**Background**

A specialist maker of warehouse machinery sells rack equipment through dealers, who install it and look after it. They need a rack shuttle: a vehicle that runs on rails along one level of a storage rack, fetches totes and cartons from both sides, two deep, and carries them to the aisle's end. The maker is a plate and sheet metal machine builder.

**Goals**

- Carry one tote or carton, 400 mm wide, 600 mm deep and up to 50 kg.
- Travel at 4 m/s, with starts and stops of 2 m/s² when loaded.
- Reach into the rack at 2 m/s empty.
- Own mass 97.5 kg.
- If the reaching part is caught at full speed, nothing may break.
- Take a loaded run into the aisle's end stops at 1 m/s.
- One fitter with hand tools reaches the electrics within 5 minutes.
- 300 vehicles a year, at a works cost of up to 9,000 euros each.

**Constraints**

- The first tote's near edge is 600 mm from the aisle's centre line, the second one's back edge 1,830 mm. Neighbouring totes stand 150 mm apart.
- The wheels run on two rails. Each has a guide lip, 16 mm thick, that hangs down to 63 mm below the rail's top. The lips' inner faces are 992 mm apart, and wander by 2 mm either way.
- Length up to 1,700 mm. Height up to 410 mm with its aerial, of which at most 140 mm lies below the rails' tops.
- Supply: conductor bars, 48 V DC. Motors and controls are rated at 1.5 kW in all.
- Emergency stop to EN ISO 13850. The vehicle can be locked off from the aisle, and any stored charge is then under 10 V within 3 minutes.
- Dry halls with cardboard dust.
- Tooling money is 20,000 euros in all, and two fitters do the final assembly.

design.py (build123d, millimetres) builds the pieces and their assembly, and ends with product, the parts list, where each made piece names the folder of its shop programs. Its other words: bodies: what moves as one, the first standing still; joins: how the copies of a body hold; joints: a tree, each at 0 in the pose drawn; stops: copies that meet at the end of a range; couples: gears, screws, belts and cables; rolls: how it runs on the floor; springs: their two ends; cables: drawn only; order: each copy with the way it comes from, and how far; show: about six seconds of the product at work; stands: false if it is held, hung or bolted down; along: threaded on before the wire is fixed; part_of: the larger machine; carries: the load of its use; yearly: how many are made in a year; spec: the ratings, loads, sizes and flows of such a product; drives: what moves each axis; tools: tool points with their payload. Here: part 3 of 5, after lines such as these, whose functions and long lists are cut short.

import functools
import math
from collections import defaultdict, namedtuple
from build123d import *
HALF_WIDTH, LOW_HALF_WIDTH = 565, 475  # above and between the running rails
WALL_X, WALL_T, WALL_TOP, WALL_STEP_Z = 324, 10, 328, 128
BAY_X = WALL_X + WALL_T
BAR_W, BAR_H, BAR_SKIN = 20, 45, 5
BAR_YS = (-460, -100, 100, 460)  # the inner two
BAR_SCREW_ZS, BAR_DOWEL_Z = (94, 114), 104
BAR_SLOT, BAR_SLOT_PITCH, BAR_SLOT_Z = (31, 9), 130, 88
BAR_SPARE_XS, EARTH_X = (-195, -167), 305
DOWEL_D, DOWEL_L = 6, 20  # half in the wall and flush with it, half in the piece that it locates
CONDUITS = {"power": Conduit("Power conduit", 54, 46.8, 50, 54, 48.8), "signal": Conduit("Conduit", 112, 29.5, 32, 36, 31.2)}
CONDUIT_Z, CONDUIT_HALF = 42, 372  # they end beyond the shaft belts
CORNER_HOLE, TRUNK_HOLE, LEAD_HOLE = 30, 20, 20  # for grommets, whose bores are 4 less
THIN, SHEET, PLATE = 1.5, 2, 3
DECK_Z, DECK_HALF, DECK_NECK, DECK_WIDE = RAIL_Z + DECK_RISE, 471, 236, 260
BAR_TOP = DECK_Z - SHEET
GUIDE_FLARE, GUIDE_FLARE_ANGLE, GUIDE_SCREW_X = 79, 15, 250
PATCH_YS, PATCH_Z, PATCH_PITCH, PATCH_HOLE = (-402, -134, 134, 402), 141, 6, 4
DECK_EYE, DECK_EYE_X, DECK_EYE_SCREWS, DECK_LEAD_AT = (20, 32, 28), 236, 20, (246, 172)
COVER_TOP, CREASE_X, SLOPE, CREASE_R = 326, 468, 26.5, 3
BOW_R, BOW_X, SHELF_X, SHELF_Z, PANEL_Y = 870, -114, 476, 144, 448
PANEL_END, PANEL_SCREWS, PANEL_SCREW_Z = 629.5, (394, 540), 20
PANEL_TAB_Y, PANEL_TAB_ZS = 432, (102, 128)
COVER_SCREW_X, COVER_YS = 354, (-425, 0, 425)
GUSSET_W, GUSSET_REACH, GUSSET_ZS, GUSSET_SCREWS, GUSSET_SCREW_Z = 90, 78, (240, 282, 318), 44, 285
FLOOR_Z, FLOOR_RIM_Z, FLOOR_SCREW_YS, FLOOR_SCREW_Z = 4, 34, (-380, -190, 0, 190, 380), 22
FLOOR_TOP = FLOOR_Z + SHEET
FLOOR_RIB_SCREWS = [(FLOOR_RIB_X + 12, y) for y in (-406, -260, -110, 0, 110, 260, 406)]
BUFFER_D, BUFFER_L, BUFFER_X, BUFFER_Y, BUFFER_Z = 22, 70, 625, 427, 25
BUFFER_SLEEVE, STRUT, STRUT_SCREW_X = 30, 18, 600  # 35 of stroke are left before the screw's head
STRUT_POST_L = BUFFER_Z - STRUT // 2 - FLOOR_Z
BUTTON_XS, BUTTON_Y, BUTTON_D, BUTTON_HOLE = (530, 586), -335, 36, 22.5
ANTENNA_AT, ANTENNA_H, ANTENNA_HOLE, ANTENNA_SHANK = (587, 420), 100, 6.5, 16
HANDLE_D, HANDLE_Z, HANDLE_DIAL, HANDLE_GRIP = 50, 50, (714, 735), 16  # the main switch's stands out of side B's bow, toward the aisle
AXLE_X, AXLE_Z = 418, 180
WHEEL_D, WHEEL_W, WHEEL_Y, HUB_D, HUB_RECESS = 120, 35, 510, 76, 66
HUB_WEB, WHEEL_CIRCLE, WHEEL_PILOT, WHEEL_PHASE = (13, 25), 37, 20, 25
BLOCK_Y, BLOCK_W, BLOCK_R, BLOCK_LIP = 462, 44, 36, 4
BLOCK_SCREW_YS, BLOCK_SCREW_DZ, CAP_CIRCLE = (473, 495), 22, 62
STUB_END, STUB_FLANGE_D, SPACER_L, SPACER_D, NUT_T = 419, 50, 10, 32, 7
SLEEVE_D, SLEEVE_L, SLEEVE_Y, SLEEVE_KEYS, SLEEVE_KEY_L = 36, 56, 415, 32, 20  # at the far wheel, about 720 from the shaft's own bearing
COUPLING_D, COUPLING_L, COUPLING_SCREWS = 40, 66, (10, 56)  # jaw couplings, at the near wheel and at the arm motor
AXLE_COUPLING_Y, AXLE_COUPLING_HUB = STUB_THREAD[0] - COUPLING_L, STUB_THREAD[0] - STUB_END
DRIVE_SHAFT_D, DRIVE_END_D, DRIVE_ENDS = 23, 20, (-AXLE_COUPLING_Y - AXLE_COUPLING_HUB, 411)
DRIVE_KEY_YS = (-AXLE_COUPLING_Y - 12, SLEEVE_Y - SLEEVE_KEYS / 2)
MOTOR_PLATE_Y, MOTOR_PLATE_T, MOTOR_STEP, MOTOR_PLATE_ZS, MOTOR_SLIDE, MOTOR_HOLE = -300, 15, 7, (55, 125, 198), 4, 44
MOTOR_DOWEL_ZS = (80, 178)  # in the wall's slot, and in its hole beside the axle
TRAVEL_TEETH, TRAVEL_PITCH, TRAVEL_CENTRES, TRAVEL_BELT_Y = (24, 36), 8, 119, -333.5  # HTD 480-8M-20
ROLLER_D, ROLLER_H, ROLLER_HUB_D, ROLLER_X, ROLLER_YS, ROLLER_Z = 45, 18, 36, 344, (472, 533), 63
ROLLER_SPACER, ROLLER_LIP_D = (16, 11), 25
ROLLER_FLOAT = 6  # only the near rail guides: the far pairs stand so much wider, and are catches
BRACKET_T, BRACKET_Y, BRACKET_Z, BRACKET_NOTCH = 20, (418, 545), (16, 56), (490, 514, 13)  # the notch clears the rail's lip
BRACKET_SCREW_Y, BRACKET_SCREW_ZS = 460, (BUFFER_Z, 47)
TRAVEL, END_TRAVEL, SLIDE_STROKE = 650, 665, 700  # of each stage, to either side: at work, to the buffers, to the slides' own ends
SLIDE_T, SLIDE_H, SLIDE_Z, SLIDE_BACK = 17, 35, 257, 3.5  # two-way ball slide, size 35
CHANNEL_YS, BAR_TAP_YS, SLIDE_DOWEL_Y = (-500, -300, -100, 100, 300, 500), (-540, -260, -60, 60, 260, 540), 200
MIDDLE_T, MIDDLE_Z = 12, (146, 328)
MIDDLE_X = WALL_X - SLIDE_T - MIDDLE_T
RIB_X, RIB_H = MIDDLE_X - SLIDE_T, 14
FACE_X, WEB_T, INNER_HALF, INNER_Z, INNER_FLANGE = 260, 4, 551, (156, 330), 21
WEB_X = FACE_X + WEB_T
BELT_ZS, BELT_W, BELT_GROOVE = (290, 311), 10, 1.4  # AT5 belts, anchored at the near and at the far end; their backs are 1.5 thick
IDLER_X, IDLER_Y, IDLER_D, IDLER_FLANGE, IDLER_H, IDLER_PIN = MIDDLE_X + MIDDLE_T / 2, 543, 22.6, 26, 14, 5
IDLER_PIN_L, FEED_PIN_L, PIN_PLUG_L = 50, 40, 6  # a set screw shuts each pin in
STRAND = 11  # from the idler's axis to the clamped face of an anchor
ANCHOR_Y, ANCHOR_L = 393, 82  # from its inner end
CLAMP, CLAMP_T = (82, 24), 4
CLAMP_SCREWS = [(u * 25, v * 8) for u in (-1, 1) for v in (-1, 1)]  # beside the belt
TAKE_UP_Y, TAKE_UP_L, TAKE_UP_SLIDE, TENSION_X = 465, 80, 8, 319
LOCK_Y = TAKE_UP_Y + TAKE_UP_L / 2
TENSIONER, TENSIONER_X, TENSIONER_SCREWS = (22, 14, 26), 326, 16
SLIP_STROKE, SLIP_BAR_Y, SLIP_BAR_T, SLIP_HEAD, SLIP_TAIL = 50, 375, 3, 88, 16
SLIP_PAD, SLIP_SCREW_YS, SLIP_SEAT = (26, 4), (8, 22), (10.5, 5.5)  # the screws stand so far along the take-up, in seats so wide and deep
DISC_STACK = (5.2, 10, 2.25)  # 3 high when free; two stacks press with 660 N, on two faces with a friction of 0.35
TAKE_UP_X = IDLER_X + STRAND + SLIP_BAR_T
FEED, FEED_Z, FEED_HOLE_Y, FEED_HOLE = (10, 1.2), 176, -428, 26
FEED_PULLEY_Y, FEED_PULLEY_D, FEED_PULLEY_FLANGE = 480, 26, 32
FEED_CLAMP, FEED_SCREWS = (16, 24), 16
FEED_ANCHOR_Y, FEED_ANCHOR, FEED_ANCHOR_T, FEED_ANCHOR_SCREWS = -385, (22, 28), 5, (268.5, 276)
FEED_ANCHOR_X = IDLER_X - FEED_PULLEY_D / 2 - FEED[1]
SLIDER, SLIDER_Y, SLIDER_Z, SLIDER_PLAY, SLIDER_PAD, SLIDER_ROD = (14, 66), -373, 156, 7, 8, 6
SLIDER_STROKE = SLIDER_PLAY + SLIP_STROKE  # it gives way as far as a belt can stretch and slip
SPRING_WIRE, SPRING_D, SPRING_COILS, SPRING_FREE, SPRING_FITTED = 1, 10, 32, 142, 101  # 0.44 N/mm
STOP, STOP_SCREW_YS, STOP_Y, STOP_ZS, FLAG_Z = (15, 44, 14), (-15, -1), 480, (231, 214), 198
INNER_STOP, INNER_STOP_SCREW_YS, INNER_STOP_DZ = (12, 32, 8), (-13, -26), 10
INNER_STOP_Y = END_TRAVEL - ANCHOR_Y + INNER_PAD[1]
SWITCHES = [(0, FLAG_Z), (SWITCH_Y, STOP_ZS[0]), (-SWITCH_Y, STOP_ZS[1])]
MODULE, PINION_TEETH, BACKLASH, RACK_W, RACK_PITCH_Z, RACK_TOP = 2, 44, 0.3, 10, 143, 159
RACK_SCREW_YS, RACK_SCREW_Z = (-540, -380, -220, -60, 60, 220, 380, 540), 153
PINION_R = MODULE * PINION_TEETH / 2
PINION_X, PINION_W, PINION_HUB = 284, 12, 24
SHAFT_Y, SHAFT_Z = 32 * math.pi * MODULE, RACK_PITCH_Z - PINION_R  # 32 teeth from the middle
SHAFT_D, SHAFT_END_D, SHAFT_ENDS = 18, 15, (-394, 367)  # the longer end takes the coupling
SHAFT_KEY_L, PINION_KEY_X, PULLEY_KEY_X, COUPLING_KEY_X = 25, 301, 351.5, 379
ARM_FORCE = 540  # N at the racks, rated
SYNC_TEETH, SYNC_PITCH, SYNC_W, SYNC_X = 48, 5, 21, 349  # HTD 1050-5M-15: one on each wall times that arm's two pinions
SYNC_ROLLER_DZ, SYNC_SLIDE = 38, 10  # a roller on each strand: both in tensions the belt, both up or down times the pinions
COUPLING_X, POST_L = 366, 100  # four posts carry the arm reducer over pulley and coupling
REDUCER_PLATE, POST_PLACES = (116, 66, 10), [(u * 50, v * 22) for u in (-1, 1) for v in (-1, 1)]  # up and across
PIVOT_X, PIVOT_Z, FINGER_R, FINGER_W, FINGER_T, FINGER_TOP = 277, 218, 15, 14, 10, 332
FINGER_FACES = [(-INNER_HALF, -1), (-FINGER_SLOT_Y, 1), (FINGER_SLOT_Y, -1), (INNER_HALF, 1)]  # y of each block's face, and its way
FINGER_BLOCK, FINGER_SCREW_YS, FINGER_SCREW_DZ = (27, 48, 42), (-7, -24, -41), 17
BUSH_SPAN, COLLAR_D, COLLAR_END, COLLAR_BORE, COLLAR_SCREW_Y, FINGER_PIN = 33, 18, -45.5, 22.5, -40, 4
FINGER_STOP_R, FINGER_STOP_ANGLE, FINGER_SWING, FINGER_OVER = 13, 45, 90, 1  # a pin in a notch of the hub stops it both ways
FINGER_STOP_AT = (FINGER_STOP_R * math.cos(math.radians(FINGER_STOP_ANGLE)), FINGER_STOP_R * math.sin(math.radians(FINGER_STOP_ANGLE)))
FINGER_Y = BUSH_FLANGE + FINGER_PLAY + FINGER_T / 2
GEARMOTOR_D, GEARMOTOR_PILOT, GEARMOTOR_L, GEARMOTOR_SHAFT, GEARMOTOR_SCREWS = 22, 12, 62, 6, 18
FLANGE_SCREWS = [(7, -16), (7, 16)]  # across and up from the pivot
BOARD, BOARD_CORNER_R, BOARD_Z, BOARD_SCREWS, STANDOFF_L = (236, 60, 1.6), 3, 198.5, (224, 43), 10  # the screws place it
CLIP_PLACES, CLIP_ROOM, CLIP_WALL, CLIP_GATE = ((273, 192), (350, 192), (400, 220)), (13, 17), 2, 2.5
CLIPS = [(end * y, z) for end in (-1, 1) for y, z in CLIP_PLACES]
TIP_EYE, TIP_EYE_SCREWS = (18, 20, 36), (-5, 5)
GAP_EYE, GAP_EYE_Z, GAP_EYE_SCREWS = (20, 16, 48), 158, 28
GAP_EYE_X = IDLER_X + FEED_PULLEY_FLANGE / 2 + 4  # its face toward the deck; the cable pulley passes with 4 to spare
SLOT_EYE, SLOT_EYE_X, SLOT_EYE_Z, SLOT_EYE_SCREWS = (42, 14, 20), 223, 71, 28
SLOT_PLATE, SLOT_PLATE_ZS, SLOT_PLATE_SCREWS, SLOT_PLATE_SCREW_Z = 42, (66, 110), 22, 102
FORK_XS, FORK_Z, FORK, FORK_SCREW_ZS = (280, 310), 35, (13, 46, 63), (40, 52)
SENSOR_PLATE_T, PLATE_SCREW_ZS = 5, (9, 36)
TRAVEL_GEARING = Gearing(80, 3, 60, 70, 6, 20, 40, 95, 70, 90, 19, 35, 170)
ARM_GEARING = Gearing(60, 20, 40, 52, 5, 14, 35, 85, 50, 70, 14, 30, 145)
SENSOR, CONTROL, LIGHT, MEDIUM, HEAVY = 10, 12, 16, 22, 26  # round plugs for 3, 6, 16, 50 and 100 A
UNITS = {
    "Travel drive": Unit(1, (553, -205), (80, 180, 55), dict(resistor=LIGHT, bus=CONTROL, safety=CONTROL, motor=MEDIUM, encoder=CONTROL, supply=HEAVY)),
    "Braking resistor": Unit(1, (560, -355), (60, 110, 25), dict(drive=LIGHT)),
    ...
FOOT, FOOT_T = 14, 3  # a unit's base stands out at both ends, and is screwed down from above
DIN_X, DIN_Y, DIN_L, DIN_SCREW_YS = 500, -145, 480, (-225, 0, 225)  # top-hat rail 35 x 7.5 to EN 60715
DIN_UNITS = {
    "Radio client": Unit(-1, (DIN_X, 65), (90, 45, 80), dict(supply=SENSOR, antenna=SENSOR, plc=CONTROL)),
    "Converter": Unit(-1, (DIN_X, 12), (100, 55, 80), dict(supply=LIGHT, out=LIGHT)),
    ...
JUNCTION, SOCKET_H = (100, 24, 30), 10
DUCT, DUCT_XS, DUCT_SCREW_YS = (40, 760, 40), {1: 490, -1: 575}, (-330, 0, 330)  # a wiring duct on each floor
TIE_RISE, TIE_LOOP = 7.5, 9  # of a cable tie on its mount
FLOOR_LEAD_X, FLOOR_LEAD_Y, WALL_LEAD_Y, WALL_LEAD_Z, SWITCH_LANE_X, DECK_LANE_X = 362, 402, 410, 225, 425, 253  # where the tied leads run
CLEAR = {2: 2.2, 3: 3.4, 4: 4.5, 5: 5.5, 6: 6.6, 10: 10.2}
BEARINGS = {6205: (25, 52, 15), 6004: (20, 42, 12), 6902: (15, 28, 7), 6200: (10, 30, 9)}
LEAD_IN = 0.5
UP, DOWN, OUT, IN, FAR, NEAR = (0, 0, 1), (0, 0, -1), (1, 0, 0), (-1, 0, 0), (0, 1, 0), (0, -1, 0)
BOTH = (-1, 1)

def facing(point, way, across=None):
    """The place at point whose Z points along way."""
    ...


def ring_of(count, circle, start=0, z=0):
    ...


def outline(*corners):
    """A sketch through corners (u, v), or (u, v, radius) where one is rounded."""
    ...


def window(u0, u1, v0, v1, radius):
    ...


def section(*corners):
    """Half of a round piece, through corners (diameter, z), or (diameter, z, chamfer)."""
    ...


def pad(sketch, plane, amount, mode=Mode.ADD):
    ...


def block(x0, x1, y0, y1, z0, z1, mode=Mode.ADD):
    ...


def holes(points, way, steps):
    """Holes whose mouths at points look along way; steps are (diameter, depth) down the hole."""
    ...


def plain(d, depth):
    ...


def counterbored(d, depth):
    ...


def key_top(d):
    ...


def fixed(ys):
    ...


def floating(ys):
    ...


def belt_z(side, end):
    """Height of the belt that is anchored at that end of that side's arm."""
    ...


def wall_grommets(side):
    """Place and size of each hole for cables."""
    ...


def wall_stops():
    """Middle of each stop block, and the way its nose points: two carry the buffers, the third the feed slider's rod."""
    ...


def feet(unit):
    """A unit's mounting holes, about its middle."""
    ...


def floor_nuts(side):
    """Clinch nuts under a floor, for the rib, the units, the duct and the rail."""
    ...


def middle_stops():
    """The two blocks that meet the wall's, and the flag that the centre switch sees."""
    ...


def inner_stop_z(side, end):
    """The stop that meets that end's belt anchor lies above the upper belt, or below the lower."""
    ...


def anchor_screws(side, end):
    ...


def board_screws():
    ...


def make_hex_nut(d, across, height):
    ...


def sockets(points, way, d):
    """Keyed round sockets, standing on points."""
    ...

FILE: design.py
def make_duct():
    """Leads are laid in between its fingers, and tied to them."""
    width, length, height = DUCT
    with BuildPart() as part:
        block(-width / 2, width / 2, -length / 2, length / 2, 0, height)
        block(1.5 - width / 2, width / 2 - 1.5, -length / 2, length / 2, 2, height, Mode.SUBTRACT)
        with Locations((0, 0, height)):
            with GridLocations(0, 40, 1, length // 40 - 1):
                Box(width, 8, 2 * (height - 10), mode=Mode.SUBTRACT)
        holes([(0, y, 2) for y in DUCT_SCREW_YS], UP, plain(CLEAR[4], 2))
    return part.part


def make_tie_mount():
    """It sticks on z = 0, and its tie goes round leads along X."""
    with BuildPart() as part:
        block(-6, 6, -6, 6, 0, TIE_RISE - TIE_LOOP / 2 - 0.2)
        with BuildSketch(Plane.YZ):
            with Locations((0, TIE_RISE)):
                Circle(TIE_LOOP / 2 + 1)
                Circle(TIE_LOOP / 2, mode=Mode.SUBTRACT)
        extrude(amount=1.5, both=True)
    return part.part


def make_grommet(hole, groove, bore=None):
    bore = bore or hole - 4
    with BuildPart() as part:
        revolve(section((bore, -2), (hole + 4, -2, 1), (hole + 4, 0), (hole, 0), (hole, groove), (hole + 2, groove), (hole - 1, groove + 2), (bore, groove + 2)), Axis.Z)
    return part.part


def make_cable_clip():
    """Open at one side: leads and flat cable are snapped in past its springy tongue."""
    (width, height), wall, roof = CLIP_ROOM, CLIP_WALL, -4
    with BuildPart() as part:
        block(0, width + 2 * wall, -6, 6, roof - height - wall, 5)
        block(wall, wall + width, -6, 6, roof - height, roof, Mode.SUBTRACT)
        block(wall + width, width + 2 * wall, -6, 6, roof - CLIP_GATE, roof, Mode.SUBTRACT)
        holes([(0, 0, 0)], IN, plain(4, 10))
    return part.part


def make_standoff():
    with BuildPart() as part:
        add(make_hex_nut(3, 5.5, STANDOFF_L))
    return part.part


def make_tip_eye():
    """Looks toward +Y; it stands on z = 0."""
    width, depth, height = TIP_EYE
    with BuildPart() as part:
        block(-width / 2, width / 2, -depth / 2, depth / 2, 0, height)
        block(3 - width / 2, width / 2 - 3, depth / 2 - 0.6, depth / 2, 4, height - 4, Mode.SUBTRACT)
        holes([(0, y, 0) for y in TIP_EYE_SCREWS], DOWN, plain(3, 8))
        sockets([(0, -depth / 2, 10)], NEAR, 8)
    return part.part


def make_gap_eye():
    """On the wall's end at y = 0, with its screws on x = 0; it looks along +X, across the deck's opening."""
    (width, depth, height), face = GAP_EYE, WALL_X + WALL_T / 2 - GAP_EYE_X
    with BuildPart() as part:
        block(face - width, face, 0, depth, -height / 2, height / 2)
        block(face - 0.6, face, 2, depth - 2, 4 - height / 2, height / 2 - 4, Mode.SUBTRACT)
        holes([(0, depth, way * GAP_EYE_SCREWS / 2) for way in BOTH], FAR, counterbored(4, depth))
    return part.part

def make_slot_eye():
    """On its bracket at y = 0, with its screws at z = 0."""
    width, depth, height = SLOT_EYE
    with BuildPart() as part:
        block(-width / 2, width / 2, -depth, 0, -4, height - 4)
        block(-9, 9, -depth, 0.6 - depth, 0, height - 7, Mode.SUBTRACT)
        holes([(way * SLOT_EYE_SCREWS / 2, -depth, 0) for way in BOTH], NEAR, counterbored(3, depth))
    return part.part


def make_deck_eye(lead=True):
    """Looks toward -X through a patch of holes; without a lead it is the reflector."""
    width, length, height = DECK_EYE
    with BuildPart() as part:
        block(-width / 2, width / 2, -length / 2, length / 2, 0, height)
        block(-width / 2, 0.6 - width / 2, 3 - length / 2, length / 2 - 3, 6, height - 3, Mode.SUBTRACT)
        holes([(0, way * DECK_EYE_SCREWS / 2, 0) for way in BOTH], DOWN, plain(3, 8))
        if not lead:
            block(4, width, -length, length, 10, height, Mode.SUBTRACT)
    return part.part


def make_fork():
    """Its back is on y = 0; the rail's lip passes between its prongs."""
    width, depth, height = FORK
    with BuildPart() as part:
        pad(outline((0, 0, 2), (0, height, 2), (-12, height, 2), (-12, 20, 2), (14 - depth, 20, 2), (14 - depth, height, 2), (-depth, height, 2), (-depth, 0, 2)), Plane.YZ.offset(-width / 2), width)
        holes([(0, 0, z - FORK_Z) for z in FORK_SCREW_ZS], FAR, plain(3, 9))
    return part.part


def make_collector():
    """Its back is on y = 0. Two sprung shoes slide on the rail's conductor bars."""
    body, shoes = -9, -19
    with BuildPart() as part:
        block(FORK_XS[0] - 10, FORK_XS[1] + 8, body, 0, FORK_Z, 114)
        for z in (92, 107):
            pad(outline((FORK_XS[0] - 8, body), (FORK_XS[0] - 2, shoes), (FORK_XS[1], shoes), (FORK_XS[1] + 6, body)), Plane.XY.offset(z - 3), 6)
        holes([(x, 0, z) for x in FORK_XS for z in FORK_SCREW_ZS], FAR, plain(3, 8))
    return part.part


def make_proximity_switch():
    """Its lock nut bears on z = 0."""
    with BuildPart() as part:
        revolve(section((0, -WALL_T), (12, -WALL_T, LEAD_IN), (12, 28), (0, 28)), Axis.Z)
        add(make_hex_nut(8, 17, 4))
        sockets([(0, 0, 28)], UP, SENSOR)
    return part.part


def make_button_body(height):
    """For a 22.5 panel hole to IEC 60947-5-1."""
    with BuildPart() as part:
        revolve(section((0, -42), (20, -42), (20, -14), (22, -14), (22, 0), (BUTTON_D, 0), (BUTTON_D, height, 1), (16.2, height), (16.2, -6), (0, -6)), Axis.Z)
        sockets([(0, 0, -42)], DOWN, CONTROL)
    return part.part


def make_button_head(foot, top):
    with BuildPart() as part:
        revolve(section((0, -5.9), (16, -5.9), (16, foot), (BUTTON_D, foot), (BUTTON_D, top, 1.2), (0, top)), Axis.Z)
    return part.part


def make_antenna():
    """Its knuckle is set so that the rod stands upright on the slope; its shank is a coaxial jack."""
    knuckle = 9
    with BuildPart() as part:
        revolve(section((0, -ANTENNA_SHANK), (6, -ANTENNA_SHANK), (6, 0), (12, 0), (12, knuckle - 2, 1), (0, knuckle - 2)), Axis.Z)
        with Locations(Location((0, 0, knuckle), (0, -SLOPE, 0))):
            Sphere(5.5)
            Cone(4.75, 3, ANTENNA_H - knuckle, align=(Align.CENTER, Align.CENTER, Align.MIN))
    return part.part


def make_switch_handle():
    """On the main switch's front at z = 0. Its dial fills the opening in the bow, and a padlock goes through its grip."""
    unit = UNITS["Main switch"]
    back, front = (x - unit.at[0] - unit.size[0] / 2 for x in HANDLE_DIAL)
    with BuildPart() as part:
        revolve(section((0, 0), (24, 0), (24, back), (HANDLE_D, back, 1), (HANDLE_D, front, 1), (0, front)), Axis.Z)
        pad(window(-22, 22, -6, 6, 5), Plane.XY.offset(front), HANDLE_GRIP)
        holes([(12, 6, front + HANDLE_GRIP / 2)], FAR, plain(8, 12))
    return part.part


def unit_sockets(unit):
    """Their places by name, in a row with equal gaps: along a floor unit, and along the longer side of one on the rail."""
    (width, length, height), sizes = unit.size, list(unit.sockets.values())
    row = width - 12 if width > length else length - 2 * FOOT
    gap = (row - sum(sizes)) / len(sizes)
    steps = [sum(sizes[:k]) + d / 2 + (k + 0.5) * gap - row / 2 for k, d in enumerate(sizes)]
    return {name: (step, 0, height) if width > length else (0, step, height) for name, step in zip(unit.sockets, steps)}


def add_sockets(unit):
    for name, point in unit_sockets(unit).items():
        sockets([point], UP, unit.sockets[name])


def add_base(unit):
    width, length, _ = unit.size
    pad(window(-width / 2, width / 2, -length / 2, length / 2, 3), Plane.XY, FOOT_T)
    holes([(x, y, FOOT_T) for x, y in feet(unit)], UP, plain(CLEAR[4], FOOT_T))


def make_floor_unit(name, fins=False):
    unit = UNITS[name]
    width, length, height = unit.size
    with BuildPart() as part:
        add_base(unit)
        pad(window(-width / 2, width / 2, FOOT - length / 2, length / 2 - FOOT, 3), Plane.XY, height)
        if fins:
            with Locations((-width / 3, 0, height), (width / 3, 0, height)):
                with GridLocations(0, 8, 1, (length - 2 * FOOT) // 8 - 1):
                    Box(width / 3 + 1, 4, 20, mode=Mode.SUBTRACT)
        add_sockets(unit)
    return part.part


def make_supercapacitor():
    """Twenty cells in series between a tray and the balancing board."""
    unit = UNITS["Supercapacitor"]
    width, length, height = unit.size
    with BuildPart() as part:
        add_base(unit)
        for z, thickness in ((0, 12), (height - 6, 6)):
            pad(window(-width / 2, width / 2, FOOT - length / 2, length / 2 - FOOT, 3), Plane.XY.offset(z), thickness)
        with GridLocations(width / 4, (length - 2 * FOOT) / 5, 4, 5):
            Cylinder(15, height, align=(Align.CENTER, Align.CENTER, Align.MIN))
        add_sockets(unit)
    return part.part


def make_din_rail():
    half = [(13.5, 0), (13.5, 6.5), (17.5, 6.5), (17.5, 7.5), (12.5, 7.5), (12.5, 1)]
    with BuildPart() as part:
        pad(outline(*half, *[(-x, z) for x, z in half[::-1]]), Plane.XZ.offset(-DIN_L / 2), DIN_L)
        holes([(0, y, 1) for y in DIN_SCREW_YS], UP, plain(CLEAR[4], 1))
    return part.part


def make_rail_unit(name):
    """Its clip hooks under both lips of the rail, which stands on z = 0."""
    unit = DIN_UNITS[name]
    width, length, height = unit.size
    half = [(15.5, 4), (15.5, 6.5), (17.5, 6.5), (17.5, 7.5)]
    with BuildPart() as part:
        shoulder = [(width / 2, 4), (width / 2, 0.75 * height), (width / 2 - 6, 0.75 * height), (width / 2 - 6, height)]
        corners = half[::-1] + shoulder
        pad(outline(*corners, *[(-x, z) for x, z in corners[::-1]]), Plane.XZ.offset(-length / 2), length)
        add_sockets(unit)
    return part.part


def junction_sockets():
    """One for each deck sensor on its front, then the trunk's on its end."""
    length, depth, _ = JUNCTION
    return [((k + 0.5) / len(PATCH_YS) * length - length / 2, -depth, -12) for k in range(len(PATCH_YS))], (-length / 2, -depth / 2, -12)


def make_junction_box():
    """On a cross member's face at y = 0, with its screws at z = 0."""
    length, depth, height = JUNCTION
    with BuildPart() as part:
        block(-length / 2, length / 2, -depth, 0, 10 - height, 10)
        holes([(x - sum(BAR_SPARE_XS) / 2, -depth, 0) for x in BAR_SPARE_XS], NEAR, counterbored(5, depth))
        sockets(junction_sockets()[0], NEAR, SENSOR)
        sockets(junction_sockets()[1:], IN, CONTROL)
    return part.part


# Where each copy goes, in the order of assembly. Screws in tapped holes get thread locker, dowels retaining compound.

PLACES, BODIES, JOINS, JOINTS, COUPLES, STOPS, SPRINGS, DRIVES, NAMED = defaultdict(list), defaultdict(list, frame=[]), [], [], [], [], [], [], {}
SIDES = {1: "A", -1: "B"}
GROMMETS = {CONDUITS["power"].hole: "Power grommet", CONDUITS["signal"].hole: "Grommet", FEED_HOLE: "Feed grommet", CORNER_HOLE: "Corner grommet", TRUNK_HOLE: "Trunk grommet"}


class Bench:
    """Steps of assembly, given in a frame of their own and for one body."""

    def __init__(self, frame=Location(), body="frame", steps=None):
        self.frame, self.body, self.steps = frame, body, [] if steps is None else steps

    def at(self, place=Location(), body=None):
        return Bench(self.frame * place, body or self.body, self.steps)

    def aside(self, place=Location(), body=None):
        return Bench(self.frame * place, body or self.body)

    def point(self, point=(0, 0, 0)):
        return [round(v, 3) for v in (self.frame * Location(point)).position]

    def way(self, way):
        return [round(v, 6) for v in (self.frame * Location(way)).position - self.frame.position]

    def copy(self, piece, place, body=None):
        PLACES[piece].append(self.frame * place)
        BODIES[body or self.body].append(name := f"{piece}-{len(PLACES[piece])}")
        return name

    def put(self, piece, *places, way=UP, travel=60, **words):
        names = [self.copy(piece, place) for place in places or [Location()]]
        self.steps.append({"put": names, **(words or {"from": self.way(way), "travel": travel})})
        return names if len(names) > 1 else names[0]

    def unit(self, parts, place=Location(), way=UP, travel=60):
        """The parts of one bought unit, each with its body."""
        names = [self.copy(piece, place, body) for piece, body in parts.items()]
        self.steps.append({"put": names, "from": self.way(way), "travel": travel})
        return names

    def bearing(self, number, place, inner, outer, way, travel=60):
        return self.unit({f"Bearing {number} inner ring": inner, f"Bearing {number} outer ring": outer}, place, way, travel)

    def screw(self, piece, points, way, past=15):
        return self.put(piece, *[facing(point, way) for point in points], way=way, travel=int(piece.rpartition("x")[2]) + past)

    def press(self, piece, points, way, into):
        """Dowels and clinch nuts, whose Z points along way."""
        for point in points:
            join(self.put(piece, facing(point, way), way=way, travel=60), into, "press")

    def tie(self, points, way, leads, on):
        """Tie mounts on a face that looks along way, for cables that run along leads."""
        for point in points:
            join(self.put("Tie mount", facing(point, way, leads), way=way, travel=15), on, "glue")

    def mount(self, name, group, way=UP, travel=150, path=()):
        way_in = {"path": [self.way(move) for move in path]} if path else {"from": self.way(way), "travel": travel}
        self.steps += [{"group": name, "steps": group.steps}, {"put": ["@" + name], **way_in}]

    def joint(self, body, on="frame", at=(0, 0, 0), axis=UP, kind="hinge", **words):
        JOINTS.append({"name": body, "type": kind, "on": on, "moves": body, "at": self.point(at), "axis": self.way(axis), **words})


def join(a, b, how):
    JOINS.append([a, b, how])


def on_side(bench, side):
    return bench.at(Rot(0, 0, 90 - 90 * side))


def end_name(side, end):
    return f"{SIDES[side]} {'far' if side * end > 0 else 'near'}"


def build_stop_block(bench, x, out, y, z, way):
    """On a face at x that looks out or in. Gives the block, and a bench on its nose."""
    spot = bench.at(Pos(x, y, z) * Rot(90 - 90 * way, 0, 0) * Rot(0, 90 - 90 * out, 0))
    name = spot.put("Stop block", way=OUT)
    spot.screw("Cap screw M4x20", [(STOP[0] - 4.4, v, 0) for v in STOP_SCREW_YS], OUT)
    return name, spot.at(facing((STOP[0] / 2, STOP[1] / 2, 0), FAR))


def build_feed_slider(bay, side):
    body, end = f"feed slider {SIDES[side]}", SLIDER[1] / 2
    post, nose = build_stop_block(bay, WALL_X, -1, *wall_stops()[2])
    slider = bay.aside(Pos(WALL_X - STOP[0] / 2, SLIDER_Y, SLIDER_Z), body)
    carrier = slider.put("Cable block")
    grip = slider.at(facing((SLIDER[0] / 2 - SLIDER_PAD, FEED_CLAMP[0] / 2 - end, FEED_Z - SLIDER_Z), IN, FAR))
    grip.put("Cable clamp")
    grip.screw("Countersunk screw M3x12", [(0, way * FEED_SCREWS / 2, CLAMP_T) for way in BOTH], UP)
    seat = (0, end + SLIDER_STROKE - SPRING_FITTED, 0)
    spring = slider.at(body="frame").put("Feed spring", facing(seat, FAR), way=FAR)
    bay.mount(body, slider, IN, 40)
    rod, ends = nose.put("Shoulder screw", travel=150), [-SLIDER_PLAY, SLIDER_STROKE]
    slider.joint(body, axis=FAR, kind="slide", range=ends, holds_by="load")  # the cable's pull holds it against the spring
    STOPS.extend({"joint": body, "at": at, "between": [carrier, other]} for at, other in zip(ends, (rod, post)))
    SPRINGS.append({"copy": spring, "from": ["frame", nose.point()], "to": [body, slider.point(seat)]})


def build_frame(line):
    """The cross members are dowelled and bolted to wall B before the shafts go in; wall A closes the frame."""
    walls, member_screws = {-1: on_side(line, -1).put("Wall B", Pos(WALL_X, 0, 0))}, lambda ys: [(BAY_X, y, z) for y in ys for z in BAR_SCREW_ZS]
    for y in BAR_YS:
        member = line.aside(Pos(0, y, 0) * Rot(0, 0, 180 * (y > 0)))
        bar = member.put("Cross member")
        for end in BOTH:
            member.press("Locating dowel", [(end * (BAY_X - DOWEL_L), 0, BAR_DOWEL_Z)], (end, 0, 0), bar)
        line.mount(f"cross member {y}", member, OUT, 60)
        on_side(line, -1).screw("Cap screw M6x25", member_screws([-y]), OUT)
    for end in BOTH:
        body = f"arm shaft {'far' if end > 0 else 'near'}"
        shaft = line.aside(facing((0, end * SHAFT_Y, SHAFT_Z), OUT, UP), body)
        shaft.joint(body)
        axle = shaft.put("Arm shaft")
        for side in BOTH:
            hub = shaft.at(Rot(90 - 90 * side, 0, 0))
            join(hub.put("Key 5x5x25", Pos(0, 0, PINION_KEY_X), way=OUT), axle, "press")
            NAMED["pinion", side, end] = hub.put("Pinion", Pos(0, 0, PINION_X), travel=120)
            join(hub.bearing(6902, Pos(0, 0, WALL_X), body, "frame", UP, 80)[0], axle, "press")
        line.mount(body, shaft, OUT, 80)
        NAMED["arm shaft", end] = axle
    walls[1] = line.put("Wall A", Pos(WALL_X, 0, 0), way=OUT)
    line.screw("Cap screw M6x25", member_screws(BAR_YS), OUT)
    grommets = defaultdict(list)
    for side in BOTH:
        bay = on_side(line, side)
        for y, z, d in wall_grommets(side):
            grommets[side * y, d].append(name := bay.put(GROMMETS[d], facing((BAY_X, y, z), IN), way=OUT))
            join(name, walls[side], "snap")
        build_feed_slider(bay, side)
    for conduit in CONDUITS.values():
        tube = line.put(conduit.piece, facing((0, conduit.y, CONDUIT_Z), OUT), way=OUT, travel=2 * CONDUIT_HALF)
        for grommet in grommets[conduit.y, conduit.hole]:
            join(tube, grommet, "press")
    bay = on_side(line, -1)
    bay.put("Proximity switch", *[facing((BAY_X, y, z), OUT) for y, z in SWITCHES], way=OUT, travel=30)
    for end in BOTH:
        bay.tie([(BAY_X, end * (BLOCK_Y + 28), WALL_LEAD_Z)], OUT, FAR, walls[-1])
        bay.tie([(BAY_X, end * WALL_LEAD_Y, z) for z in (80, 140)], OUT, UP, walls[-1])
    face = BAR_YS[0] - BAR_W / 2
    line.screw("Button screw M5x10", [(EARTH_X, face, BAR_DOWEL_Z)], NEAR)
    line.put("Sensor bracket", facing((SLOT_EYE_X, face, 0), NEAR, OUT), way=NEAR)
    line.screw("Button screw M4x8", [(SLOT_EYE_X + way * SLOT_PLATE_SCREWS / 2, face - PLATE, SLOT_PLATE_SCREW_Z) for way in BOTH], NEAR)
    line.put("Slot sensor", Pos(SLOT_EYE_X, face - PLATE, SLOT_EYE_Z), way=NEAR)
    line.screw("Cap screw M3x16", [(SLOT_EYE_X + way * SLOT_EYE_SCREWS / 2, face - PLATE - SLOT_EYE[1] + 3.4, SLOT_EYE_Z) for way in BOTH], NEAR)
    line.put("Junction box", JUNCTION_AT, way=NEAR, travel=30)
    line.screw("Cap screw M5x25", [(x, JUNCTION_AT.position.Y - JUNCTION[1] + 5.4, BAR_SLOT_Z) for x in BAR_SPARE_XS], NEAR)
    return walls


JUNCTION_AT = Pos(sum(BAR_SPARE_XS) / 2, BAR_YS[1] - BAR_W / 2, BAR_SLOT_Z)
TRAVEL_REDUCER_AT = facing((AXLE_X, MOTOR_PLATE_Y - MOTOR_STEP, AXLE_Z - TRAVEL_CENTRES), NEAR, OUT)
ARM_REDUCER_AT = facing((-BAY_X - POST_L - REDUCER_PLATE[2], -SHAFT_Y, SHAFT_Z), OUT, UP)


def gear_motor(bench, name, gearing, output):
    """A servo motor on its reducer, built aside; its rotor is a body of its own."""
    g, rotor, group = gearing, f"{name.lower()} rotor", bench.aside()
    case, out, sun = group.unit({f"{name} reducer": "frame", f"{name} reducer output": output, f"{name} reducer input": rotor})
    motor = group.unit({f"{name} motor": "frame", f"{name} motor rotor": rotor}, Pos(0, 0, -g.length), DOWN)
    group.screw("Cap screw M5x16", ring_of(4, g.motor_circle, 45, -g.length - 8), DOWN)
    join(motor[1], sun, "press")  # the reducer's clamping hub
    group.joint(rotor)
    COUPLES.append({"follows": rotor, "drive": output, "ratio": g.ratio, "between": [sun, out], "unit": True})
    bench.mount(f"{name.lower()} gear motor", group, DOWN, 60)
    return motor


def build_travel_drive(line):
    drive = line.aside()
    axle = drive.at(facing((AXLE_X, 0, AXLE_Z), FAR, OUT), "travel")
    axle.joint("travel")
    seat = drive.at(facing((AXLE_X, MOTOR_PLATE_Y, AXLE_Z), NEAR, OUT))
    plate = seat.put("Motor plate")
    inner, outer = seat.bearing(6004, Location(), "travel", "frame", DOWN)
    shaft = axle.put("Drive shaft", travel=130)
    join(outer, plate, "press")
    join(inner, shaft, "press")
    join(axle.put("Key 6x6x28", Pos(0, 0, TRAVEL_BELT_Y - 6), way=OUT), shaft, "press")
    large = axle.put("Axle pulley", Pos(0, 0, TRAVEL_BELT_Y) * Rot(180, 0, 0), way=DOWN, travel=100)
    axle.screw("Set screw M5x10", [(key_top(DRIVE_END_D) + 10, 0, TRAVEL_BELT_Y - 16.5)], OUT)
    for y in DRIVE_KEY_YS:
        join(axle.put("Key 6x6x20", Pos(0, 0, y), way=OUT), shaft, "press")
    axle.put("Axle coupling", Pos(0, 0, -AXLE_COUPLING_Y) * Rot(180, 0, 0), way=DOWN)
    axle.put("Shaft sleeve", Pos(0, 0, SLEEVE_Y))
    axle.screw("Set screw M5x6", [(key_top(DRIVE_END_D) + 6, 0, y) for y in (-AXLE_COUPLING_Y - COUPLING_SCREWS[0], DRIVE_KEY_YS[1])], OUT)
    reducer = drive.at(TRAVEL_REDUCER_AT)
    motor = gear_motor(reducer, "Travel", TRAVEL_GEARING, "travel pulley")
    reducer.screw("Button screw M6x16", ring_of(4, TRAVEL_GEARING.circle, 45, MOTOR_PLATE_T - MOTOR_STEP), UP)
    output, z = reducer.at(body="travel pulley"), MOTOR_PLATE_Y - MOTOR_STEP - TRAVEL_BELT_Y
    output.joint("travel pulley")
    small = output.put("Motor pulley", Pos(0, 0, z))
    output.screw("Set screw M5x10", [(key_top(TRAVEL_GEARING.shaft) + 10, 0, z)], OUT)
    belt = reducer.put("Travel belt", Pos(0, 0, z) * Rot(0, 0, 90), in_place="wound")  # endless; it slides on with the motor pulley
    line.mount("travel drive", drive, path=[(2, 0, 0), (0, 0, 330)])
    line.press("Locating dowel", [(WALL_X + DOWEL_L, MOTOR_PLATE_Y - MOTOR_PLATE_T / 2, z) for z in MOTOR_DOWEL_ZS], IN, plate)
    line.screw("Cap screw M6x16", [(WALL_X + 6.4, MOTOR_PLATE_Y - MOTOR_PLATE_T / 2, z) for z in MOTOR_PLATE_ZS], IN, past=80)
    COUPLES.append({"follows": "travel pulley", "drive": "travel", "between": [small, large], "belt": belt})
    # 3.2 N m rated and 9.6 peak, times 4.5, less 6% lost; 667 rpm is 4.2 m/s. The motor could spin its wheels, so
    # every start and stop follows a ramp of 2 m/s2, which asks 15 N m empty and 20 loaded. The drive's current is held to
    # 16 N m, and to 23 while a tote is aboard: the driven axle then bears 555 and 785 N, and the tyres grip with 0.5.
    DRIVES.append({"joint": "travel", "by": motor, "rated": 13.5, "peak": 40, "speed": 4000, "brake": True})


def build_corner(line, side, end, wall_copy):
    name, bay = end_name(side, end), on_side(line, side)
    body = "travel" if side > 0 else f"wheel {name}"
    place = facing((AXLE_X, 0, AXLE_Z), (0, end, 0), OUT)
    corner = bay.aside(place)
    turning = corner.at(Rot(0, 0, 45 * (side < 0)), body)
    width = BEARINGS[6205][2]
    corner.put("Bearing block", Pos(0, 0, BLOCK_Y))
    corner.bearing(6205, Pos(0, 0, BLOCK_Y + width + SPACER_L), body, "frame", DOWN)
    turning.put("Axle spacer", Pos(0, 0, BLOCK_Y + width), way=DOWN)
    corner.bearing(6205, Pos(0, 0, BLOCK_Y), body, "frame", DOWN)
    corner.put("Bearing cap", Pos(0, 0, BLOCK_Y - PLATE), way=DOWN)
    corner.screw("Cap screw M4x12", ring_of(3, CAP_CIRCLE, 0, BLOCK_Y - PLATE), DOWN)
    stub = turning.put("Stub axle", travel=120)
    turning.put("Axle spacer", Pos(0, 0, BLOCK_Y - SPACER_L), way=DOWN, travel=70)
    turning.put("Lock nut", Pos(0, 0, BLOCK_Y - SPACER_L) * Rot(180, 0, 0), way=DOWN)
    if side > 0:
        join(turning.put("Key 6x6x20", Pos(0, 0, SLEEVE_Y + SLEEVE_KEYS / 2), way=OUT), stub, "press")
    else:
        turning.joint(body, at=(0, 0, WHEEL_Y), axis=(0, 0, -end))
    bay.mount(f"corner {name}", corner, (0, end, 0), 170)
    bay.press("Locating dowel", [(WALL_X + DOWEL_L, end * y, AXLE_Z) for y in BLOCK_SCREW_YS], IN, wall_copy)
    bay.screw("Cap screw M6x16", [(WALL_X + 6.4, end * y, AXLE_Z + way * BLOCK_SCREW_DZ) for y in BLOCK_SCREW_YS for way in BOTH], IN)
    if side > 0:
        y = SLEEVE_Y + SLEEVE_KEYS / 2 if end > 0 else AXLE_COUPLING_Y + COUPLING_SCREWS[1]
        bay.at(place, body).screw("Set screw M5x6", [(key_top(DRIVE_END_D) + 6, 0, y)], OUT)
    return Bench(turning.frame, body, line.steps)


def build_wheel(axle, name):
    wheel = axle.aside(Pos(0, 0, WHEEL_Y))
    hub = wheel.put("Wheel hub")
    NAMED["tyre", name] = wheel.put("Wheel tyre", in_place="poured")  # injected round the primed hub
    join(NAMED["tyre", name], hub, "overmould")
    axle.mount(f"wheel {name}", wheel, UP, 80)
    axle.screw("Cap screw M5x20", ring_of(4, WHEEL_CIRCLE, WHEEL_PHASE, WHEEL_Y + HUB_WEB[1]), UP)


def build_roller(pin, body, screw):
    """On a face at z = 0."""
    pin.put("Roller spacer")
    roller, foot = pin.aside(body=body), ROLLER_Z - BRACKET_Z[1]
    hub = roller.put("Roller hub", Pos(0, 0, foot))
    join(roller.put("Roller tyre", Pos(0, 0, foot)), hub, "overmould")
    join(roller.bearing(6200, Pos(0, 0, ROLLER_SPACER[1]), "frame", body, DOWN)[1], hub, "press")
    pin.mount(body, roller, UP, 40)
    pin.screw(screw, [(0, 0, ROLLER_SPACER[1] + BEARINGS[6200][2])], UP)
    pin.joint(body, at=(0, 0, foot + ROLLER_H / 2))


def build_rollers(line, side, end):
    name, bay, far = end_name(side, end), on_side(line, side), side * end > 0
    bracket = bay.aside()
    bracket.put("Catch bracket" if far else "Roller bracket", Pos(ROLLER_X, end * BRACKET_Y[0], sum(BRACKET_Z) / 2) * Rot(0, 0, 90 - 90 * end))
    for y, which in ((ROLLER_YS[0], "inner"), (ROLLER_YS[1] + ROLLER_FLOAT * far, "outer")):
        build_roller(bracket.at(Pos(ROLLER_X, end * y, BRACKET_Z[1])), f"roller {name} {which}", "Low head screw M10x45")
    bay.mount(f"guide rollers {name}", bracket, (0, end, 0), 160)
    bay.screw("Cap screw M6x16", [(WALL_X + 6.4, end * BRACKET_SCREW_Y, z) for z in BRACKET_SCREW_ZS], IN)


def build_buffer(line, side, end):
    bay, y = on_side(line, side), end * BUFFER_Y
    bay.put("Buffer block", Pos(BUFFER_X, y, BUFFER_Z), way=OUT, travel=300)
    bay.screw("Cap screw M6x40", [(WALL_X + 6.4, y, z) for z in BRACKET_SCREW_ZS], IN)
    bay.put("Insert nut M6", facing((BAY_X + BRACKET_T, y, BRACKET_SCREW_ZS[1]), OUT, FAR), way=OUT, travel=30)
    bay.screw("Cap screw M5x25", [(STRUT_SCREW_X, y, BUFFER_Z + STRUT / 2)], UP)
    bay.put("Buffer", facing((BUFFER_X, y, BUFFER_Z), OUT), way=OUT)
    bay.screw("Cap screw M5x40", [(BUFFER_X + BUFFER_SLEEVE, y, BUFFER_Z)], OUT, past=50)


def build_shaft_belt(line, side):
    letter, bay, pulleys = SIDES[side], on_side(line, side), []
    for end in BOTH:
        shaft = bay.at(facing((0, side * end * SHAFT_Y, SHAFT_Z), OUT, UP), f"arm shaft {'far' if end > 0 else 'near'}")
        for x in [PULLEY_KEY_X] + [COUPLING_KEY_X] * (side < 0 and end < 0):
            join(shaft.put("Key 5x5x25", Pos(0, 0, x), way=OUT, travel=15), NAMED["arm shaft", end], "press")
        pulleys.append(shaft.put("Shaft pulley", Pos(0, 0, SYNC_X), travel=70))
        shaft.screw("Set screw M4x10", [(key_top(SHAFT_END_D) + 10, 0, SYNC_X)], OUT)
    belt = bay.put("Shaft belt", facing((SYNC_X, 0, SHAFT_Z), OUT, FAR), in_place="wound")  # endless; slack, it is led over the flanges
    for way, which in zip(BOTH, ("lower", "upper")):
        pin = bay.at(facing((BAY_X, 0, SHAFT_Z + way * SYNC_ROLLER_DZ), OUT, FAR))
        build_roller(pin, f"belt roller {letter} {which}", "Low head screw M10x45")
        pin.put("Washer M10", Pos(0, 0, -WALL_T - 2), way=DOWN, travel=25)
        pin.put("Insert nut M10", facing((0, 0, -WALL_T - 2), DOWN, OUT), way=DOWN, travel=25)
    COUPLES.append({"follows": "arm shaft far", "drive": "arm shaft near", "between": pulleys[::-1], "belt": belt})


def build_arm_drive(line):
    outward, top = line.at(facing((0, -SHAFT_Y, SHAFT_Z), IN, UP), "frame"), BAY_X + POST_L
    outward.put("Motor post", *[Pos(u, v, BAY_X) for u, v in POST_PLACES], travel=30)
    drive = outward.aside()
    drive.put("Reducer plate", Pos(0, 0, top))
    motor = gear_motor(Bench(ARM_REDUCER_AT, "frame", drive.steps), "Arm", ARM_GEARING, "arm shaft near")
    drive.screw("Cap screw M5x20", ring_of(4, ARM_GEARING.circle, 45, top), DOWN)
    coupling = drive.at(Pos(0, 0, COUPLING_X), "arm shaft near")
    coupling.put("Jaw coupling", way=DOWN, travel=70)
    coupling.screw("Set screw M5x10", [(key_top(ARM_GEARING.shaft) + 10, 0, COUPLING_SCREWS[1])], OUT)
    outward.mount("arm drive", drive, UP, 80)
    outward.screw("Countersunk screw M6x20", [(u, v, top + REDUCER_PLATE[2]) for u, v in POST_PLACES], UP)
    outward.at(body="arm shaft near").screw("Set screw M5x10", [(key_top(SHAFT_END_D) + 10, 0, COUPLING_X + COUPLING_SCREWS[0])], OUT)
    # 1.27 N m times 20, less 6% lost, on pinions of 44 radius; empty, 1 m/s at 4340 rpm. A full carton asks 430 N.
    # The drive's current is held to 1.5 times rated, and it brakes within 10 ms if the stages lag. A jam's blow goes into the slip bars.
    DRIVES.append({"joint": "middle A", "by": motor, "rated": ARM_FORCE, "peak": 800, "speed": 1000, "brake": True})


def build_deck(line):
    deck = line.aside()
    sheet = deck.put("Deck", Pos(0, 0, BAR_TOP))
    for side, piece in ((1, "Deck reflector"), (-1, "Deck sensor")):
        edge = on_side(deck, side)
        guide = edge.put("Deck guide", Pos(0, 0, DECK_Z))
        if side < 0:
            join(edge.put("Deck grommet", facing((*DECK_LEAD_AT, DECK_Z + THIN), DOWN)), sheet, "snap")
            edge.tie([(DECK_LANE_X, y, DECK_Z + THIN) for y in (-320, -190, -50, 70, 230, 330)], UP, FAR, guide)
        edge.put(piece, *[Pos(DECK_EYE_X, y, DECK_Z + THIN) for y in PATCH_YS], way=OUT)
        edge.screw("Button screw M3x10", [(DECK_EYE_X, y + way * DECK_EYE_SCREWS / 2, BAR_TOP) for y in PATCH_YS for way in BOTH], DOWN)
    line.mount("deck", deck, UP, 250)
    line.screw("Button screw M5x12", [(side * GUIDE_SCREW_X, y, DECK_Z + THIN) for side in BOTH for y in BAR_YS], UP)


def build_finger(stage, side, number, y, way):
    name = f"finger {SIDES[side]}{number}"
    unit = stage.aside(Pos(PIVOT_X, y, PIVOT_Z))
    axis, back = unit.at(facing((0, 0, 0), (0, way, 0), OUT)), -FINGER_BLOCK[1] - PLATE
    turning = axis.at(body=name)
    holder = unit.put("Finger block", Rot(90 - 90 * way, 0, 0))
    join(axis.put("Finger bush", travel=30), holder, "press")
    join(axis.put("Finger bush", facing((0, 0, -BUSH_SPAN), DOWN), way=DOWN, travel=40), holder, "press")
    stop = unit.put("Dowel 4x16", facing((FINGER_STOP_AT[0], -8 * way, -FINGER_STOP_AT[1]), (0, way, 0)), way=(0, way, 0), travel=30)
    join(stop, holder, "press")
    shaft = turning.put("Finger shaft", way=DOWN, travel=70)
    NAMED[name] = unit.at(body=name).put("Finger", Pos(0, way * FINGER_Y, 0), way=(0, way, 0), travel=30)
    pin = turning.put("Spring pin 4x28", facing((-14, 0, FINGER_Y), OUT), way=OUT, travel=40)
    for other in (shaft, NAMED[name]):
        join(pin, other, "press")
    drive = axis.aside(Pos(0, 0, back))
    drive.put("Motor flange")
    motor = drive.unit({"Finger motor": None, "Finger motor shaft": name}, way=DOWN, travel=30)
    drive.screw("Cap screw M2x6", ring_of(2, GEARMOTOR_SCREWS, 90, PLATE), UP)
    axis.mount(f"{name} motor", drive, DOWN, 30)
    axis.screw("Cap screw M3x10", [(u, v, back) for u, v in FLANGE_SCREWS], DOWN, past=75)
    turning.screw("Set screw M4x6", [(GEARMOTOR_SHAFT / 2 - 0.5 + 6, 0, COLLAR_SCREW_Y)], OUT)
    ends = [-FINGER_OVER, FINGER_SWING + FINGER_OVER]  # at power-on it finds its zero on the pin
    unit.joint(name, stage.body, (0, way * FINGER_Y, 0), NEAR, range=ends)
    STOPS.extend({"joint": name, "at": angle, "between": [NAMED[name], stop]} for angle in ends)
    DRIVES.append({"joint": name, "by": motor, "rated": 0.6, "peak": 1.5, "speed": 360})
    stage.mount(name, unit, OUT, 60)
    stage.screw("Countersunk screw M4x12", [(FACE_X, y + way * v, PIVOT_Z + u * FINGER_SCREW_DZ) for v in FINGER_SCREW_YS for u in BOTH], IN)


def build_idler(stage, name, y, z, spacer_z=None):
    piece = "Idler" if spacer_z else "Cable pulley"
    stage.unit({piece: name, f"{piece} sleeve": None}, Pos(IDLER_X, y, z), OUT, 40)
    stage.joint(name, stage.body, (IDLER_X, y, z))
    if spacer_z:
        stage.put("Idler spacer", Pos(IDLER_X, y, spacer_z), way=OUT, travel=20)
    edge, way, length = (MIDDLE_Z[1], UP, IDLER_PIN_L) if spacer_z else (MIDDLE_Z[0], DOWN, FEED_PIN_L)
    mouth = stage.at(facing((IDLER_X, y, edge), way))
    mouth.put(f"Idler pin {IDLER_PIN}x{length}", Pos(0, 0, -PIN_PLUG_L - length), travel=70)
    mouth.screw(f"Set screw M6x{PIN_PLUG_L}", [(0, 0, 0)], UP)


def build_clamp(bed, way, screw):
    clamp = bed.at(facing((0, CLAMP[0] / 2, 0), way, FAR))
    clamp.put("Belt clamp")
    clamp.screw(screw, [(u, v, CLAMP_T) for u, v in CLAMP_SCREWS], UP)


def build_take_up(bay, side, end):
    """Its two screws are set on the bench, so that the bar slips at 450 N."""
    take_up = bay.aside(Pos(TAKE_UP_X, end * TAKE_UP_Y, belt_z(side, end)) * Rot(90 - 90 * end, 0, 0))
    bed, seat = take_up.at(Pos(-SLIP_BAR_T, SLIP_BAR_Y - TAKE_UP_Y, 0)), WALL_X - TAKE_UP_X - SLIP_SEAT[1]
    take_up.put("Belt take-up")
    bed.put("Slip bar", way=IN)
    take_up.put("Slip pad", Pos(-SLIP_BAR_T, 0, 0), way=IN)
    take_up.put("Disc spring stack", *[facing((seat, y, 0), OUT) for y in SLIP_SCREW_YS], way=OUT, travel=20)
    take_up.screw("Button screw M5x12", [(seat + DISC_STACK[2], y, 0) for y in SLIP_SCREW_YS], OUT)
    build_clamp(bed, IN, "Countersunk screw M3x8")
    bay.mount(f"take-up {end_name(side, end)}", take_up, (0, end, 0), 210)

def screw_channel(stage, x):
    """Two countersunk screws place it; low heads in its slots pass under the bar."""
    for screw, ys in (("Countersunk screw M5x12", fixed(CHANNEL_YS)), ("Low head screw M5x12", floating(CHANNEL_YS))):
        stage.screw(screw, [(x + SLIDE_BACK, y, SLIDE_Z) for y in ys], OUT)


def build_arm(line, side):
    letter, bay = SIDES[side], on_side(line, side)
    inner = bay.aside(body=f"inner {letter}")
    middle = inner.at(body=f"middle {letter}")
    inner.put(f"Inner plate {letter}", Pos(FACE_X, 0, 0))
    for number, (y, way) in enumerate(FINGER_FACES[::side], 1):
        build_finger(inner, side, number, y, way)
    for end in BOTH:
        x, y = WEB_X + 1 + TIP_EYE[0] / 2, end * (INNER_HALF - TIP_EYE[1] / 2)
        inner.put("Tip sensor", Pos(x, y, INNER_Z[0] + WEB_T) * Rot(0, 0, 90 - 90 * end), way=OUT)
        inner.screw("Countersunk screw M3x10", [(x, y + v, INNER_Z[0]) for v in TIP_EYE_SCREWS], DOWN)
        bed = inner.at(Pos(IDLER_X - STRAND, end * ANCHOR_Y, belt_z(side, end)) * Rot(90 - 90 * end, 0, 0))
        NAMED["anchor", side, end] = bed.put("Belt anchor", way=OUT)
        inner.screw("Countersunk screw M3x10", [(FACE_X, y, z) for y, z in anchor_screws(side, end)], IN)
        build_clamp(bed, OUT, "Countersunk screw M3x10")
    inner.put("Cable anchor", Pos(FEED_ANCHOR_X, FEED_ANCHOR_Y, INNER_Z[0] + WEB_T), way=OUT)
    inner.screw("Countersunk screw M3x8", [(x, FEED_ANCHOR_Y, INNER_Z[0]) for x in FEED_ANCHOR_SCREWS], DOWN)
    inner.put("Cable clamp", facing((FEED_ANCHOR_X, FEED_ANCHOR_Y, FEED_Z), OUT, FAR), way=OUT)
    inner.screw("Countersunk screw M3x8", [(FEED_ANCHOR_X + CLAMP_T, FEED_ANCHOR_Y, FEED_Z + way * FEED_SCREWS / 2) for way in BOTH], OUT)
    inner.put("Cable clip", *[Pos(WEB_X, y, z) for y, z in CLIPS], way=OUT)
    inner.screw("Countersunk screw M4x12", [(FACE_X, y, z) for y, z in CLIPS], IN)
    inner.put("Standoff", *[facing((WEB_X, y, z), OUT) for y, z in board_screws()], way=OUT)
    inner.screw("Countersunk screw M3x8", [(FACE_X, y, z) for y, z in board_screws()], IN)
    inner.put("Finger board", facing((WEB_X + STANDOFF_L, 0, BOARD_Z), OUT, FAR), way=OUT)
    inner.screw("Button screw M3x6", [(WEB_X + STANDOFF_L + BOARD[2], y, z) for y, z in board_screws()], OUT)
    inner.unit({"Slide channel": inner.body, "Slide bar": middle.body}, Pos(RIB_X, 0, SLIDE_Z), OUT)
    screw_channel(inner, RIB_X)

    back, stage = MIDDLE_X + MIDDLE_T, middle.aside()
    stage.put("Middle plate", Pos(MIDDLE_X, 0, 0))
    rack = stage.put("Rack", Pos(MIDDLE_X - RACK_W, 0, RACK_PITCH_Z), way=IN)
    stage.screw("Countersunk screw M5x20", [(back, y, RACK_SCREW_Z) for y in RACK_SCREW_YS], OUT)
    for end in BOTH:
        z = belt_z(side, -end)
        build_idler(stage, f"idler {end_name(side, end)}", end * IDLER_Y, z, z + IDLER_H / 2 if z == BELT_ZS[0] else BELT_ZS[0] - IDLER_H / 2)
        spot = stage.at(Pos(MIDDLE_X, -end * INNER_STOP_Y, inner_stop_z(side, end)) * Rot(90 - 90 * end, 0, 0))
        spot.put("Inner stop", way=IN)
        spot.screw("Countersunk screw M4x20", [(MIDDLE_T, y, 0) for y in INNER_STOP_SCREW_YS], OUT)
        cushion = spot.put("Inner stop pad", facing((-INNER_STOP[0] / 2, 0, 0), FAR), way=FAR, travel=20)
        STOPS.append({"joint": inner.body, "at": -side * end * END_TRAVEL, "between": [NAMED["anchor", side, end], cushion]})
    build_idler(stage, f"feed idler {letter}", FEED_PULLEY_Y, FEED_Z)
    blocks = [build_stop_block(stage, back, 1, *place)[0] for place in middle_stops()]
    middle.mount(f"middle plate {letter}", stage, OUT, 60)
    middle.screw("Countersunk screw M6x20", [(back, y, SLIDE_Z) for y in fixed(BAR_TAP_YS)], OUT)
    middle.screw("Cap screw M6x16", [(back - 6.4, y, SLIDE_Z) for y in floating(BAR_TAP_YS)], OUT)
    slide = middle.aside(body="frame")
    bar, _ = slide.unit({"Slide bar": "frame", "Slide channel": middle.body}, Pos(back, 0, SLIDE_Z), OUT)
    slide.press("Locating dowel", [(BAY_X - DOWEL_L, end * SLIDE_DOWEL_Y, SLIDE_Z) for end in BOTH], OUT, bar)  # with the bar run out, on an anvil
    middle.mount(f"wall slide {letter}", slide, OUT, 60)
    screw_channel(middle, back)

    for (y, z, way), lug in zip(wall_stops()[:2], blocks):
        cushion = build_stop_block(bay, WALL_X, -1, y, z, way)[1].put("Stop pad", travel=20)
        STOPS.append({"joint": middle.body, "at": -side * way * END_TRAVEL, "between": [lug, cushion]})
    bay.mount(f"arm {letter}", inner, path=[(-DOWEL_L / 2 - 2, 0, 0), (0, 0, 220)])  # its dowels, in the wall's hole and slot, set the rack's mesh
    bay.screw("Cap screw M6x20", [(BAY_X, y, SLIDE_Z) for y in BAR_TAP_YS], OUT)
    for end in BOTH:
        way, z = (0, end, 0), belt_z(side, end)
        build_take_up(bay, side, end)
        bay.put("Tensioner", Pos(TENSIONER_X, end * HALF_WIDTH, z) * Rot(90 - 90 * end, 0, 0), way=way)
        bay.screw("Countersunk screw M4x25", [(WALL_X + WALL_T / 2, end * HALF_WIDTH, z + v * TENSIONER_SCREWS / 2) for v in BOTH], way)
        bay.screw("Cap screw M4x30", [(TENSION_X, end * HALF_WIDTH, z)], way)
        bay.screw("Cap screw M4x16", [(BAY_X, end * LOCK_Y, z)], OUT)

    bay.joint(middle.body, "frame", (WALL_X - SLIDE_T / 2, 0, SLIDE_Z), (0, side, 0), "slide", range=[-END_TRAVEL, END_TRAVEL])
    bay.joint(inner.body, middle.body, (MIDDLE_X - SLIDE_T / 2, 0, SLIDE_Z), (0, side, 0), "slide", range=[-END_TRAVEL, END_TRAVEL])
    pinion, mm_a_degree = NAMED["pinion", side, -side], -math.radians(PINION_R)
    if side > 0:
        COUPLES.append({"follows": "arm shaft near", "drive": middle.body, "ratio": 1 / mm_a_degree, "between": [pinion, rack]})
    else:
        COUPLES.append({"follows": middle.body, "drive": "arm shaft far", "ratio": mm_a_degree, "between": [rack, pinion]})
    COUPLES.append({"follows": inner.body, "drive": middle.body, "ratio": 1, "cable": True})  # two opposed toothed belts


def build_end_sensors(line):
    for side in (1, -1):
        bay, face = on_side(line, side), -LOW_HALF_WIDTH - SENSOR_PLATE_T
        plate = bay.aside()
        plate.put("Sensor plate", facing((0, -LOW_HALF_WIDTH, 0), NEAR, OUT))
        if side > 0:
            plate.put("Fork barrier", *[Pos(x, face, FORK_Z) for x in FORK_XS], way=NEAR)
        else:
            plate.put("Current collector", Pos(0, face, 0), way=NEAR)
        plate.screw("Button screw M3x12", [(x, -LOW_HALF_WIDTH, z) for x in FORK_XS for z in FORK_SCREW_ZS], FAR)
        bay.mount(f"sensor plate {end_name(side, -1)}", plate, NEAR, 120)
        bay.screw("Button screw M4x12", [(WALL_X + WALL_T / 2, face, z) for z in PLATE_SCREW_ZS], NEAR)
    for end in BOTH:
        way, x = (0, end, 0), -WALL_X - WALL_T / 2
        line.put("Overhang sensor", Pos(x, end * HALF_WIDTH, GAP_EYE_Z) * Rot(90 - 90 * end, 0, 0), way=way)
        line.screw("Cap screw M4x20", [(x, end * (HALF_WIDTH + GAP_EYE[1] - 4.4), GAP_EYE_Z + v * GAP_EYE_SCREWS / 2) for v in BOTH], way)


def build_floor(line, side):
    letter, bay = SIDES[side], on_side(line, side)
    tray = bay.aside()
    sheet = tray.put(f"Floor {letter}")
    for end in BOTH:
        tray.press("Clinch nut M6", [(x, end * (PANEL_Y - THIN - SHEET), PANEL_SCREW_Z) for x in PANEL_SCREWS], (0, -end, 0), sheet)
    tray.press("Clinch nut M4", [(x, y, FLOOR_Z) for x, y in floor_nuts(side)], DOWN, sheet)
    for end in BOTH:
        join(tray.put(f"Clinch standoff M5x{STRUT_POST_L}", Pos(STRUT_SCREW_X, end * BUFFER_Y, FLOOR_Z), way=DOWN, travel=30), sheet, "press")
    tray.put("Floor rib")
    tray.screw("Button screw M4x8", [(*place, FLOOR_TOP + SHEET) for place in FLOOR_RIB_SCREWS], UP)
    tray.put("Wiring duct", Pos(DUCT_XS[side], 0, FLOOR_TOP))
    tray.screw("Button screw M4x8", [(DUCT_XS[side], y, FLOOR_TOP + 2) for y in DUCT_SCREW_YS], UP, past=40)
    tray.tie([(x, end * FLOOR_LEAD_Y, FLOOR_TOP) for end in BOTH if side < 0 or end < 0 for x in (FLOOR_LEAD_X + 28, DUCT_XS[side] - 45)], UP, OUT, sheet)
    tray.tie([(SWITCH_LANE_X, y, FLOOR_TOP) for y in (-20, -140, -260) if side < 0], UP, FAR, sheet)
    bay.mount(f"floor {letter}", tray, DOWN, 80)
    bay.screw("Button screw M5x10", [(BAY_X + SHEET, y, FLOOR_SCREW_Z) for y in FLOOR_SCREW_YS], OUT, past=70)


def build_housing(line, side):
    letter, bay = SIDES[side], on_side(line, side)
    for end in BOTH:
        bay.put(f"End panel {letter} {'left' if end > 0 else 'right'}", way=OUT, travel=430)
        bay.screw("Button screw M5x10", [(BAY_X + THIN, end * PANEL_TAB_Y, z) for z in PANEL_TAB_ZS], OUT)
        bay.screw("Flanged screw M6x10", [(x, end * PANEL_Y, PANEL_SCREW_Z) for x in PANEL_SCREWS], (0, end, 0))
    for y in COVER_YS:
        gusset = bay.aside(Pos(0, y, 0))
        gusset.press("Clinch nut M6", [(COVER_SCREW_X, 0, COVER_TOP - THIN - SHEET)], DOWN, gusset.put("Cover bracket", Pos(BAY_X, 0, 0)))
        bay.mount(f"cover bracket {letter} {y}", gusset, UP, 100)
        bay.screw("Button screw M5x10", [(BAY_X + SHEET, y + way * GUSSET_SCREWS / 2, GUSSET_SCREW_Z) for way in BOTH], OUT)


def build_electrics(line):
    for name, unit in UNITS.items():
        spot = on_side(line, unit.side).at(Pos(*unit.at, FLOOR_TOP))
        names = [spot.copy(name, Location())]
        if name == "Main switch":
            names.append(spot.copy("Main switch handle", facing((unit.size[0] / 2, 0, HANDLE_Z - FLOOR_TOP), OUT, UP)))
        spot.steps.append({"put": names, "from": spot.way(UP), "travel": 330})
        spot.screw("Button screw M4x8", [(x, y, FOOT_T) for x, y in feet(unit)], UP)
    bay = on_side(line, -1)
    rail = bay.put("DIN rail", Pos(DIN_X, DIN_Y, FLOOR_TOP), travel=60)
    bay.screw("Button screw M4x6", [(DIN_X, DIN_Y + y, FLOOR_TOP + 1) for y in DIN_SCREW_YS], UP)
    for name, unit in DIN_UNITS.items():
        join(bay.put(name, Pos(*unit.at, FLOOR_TOP), travel=330), rail, "snap")
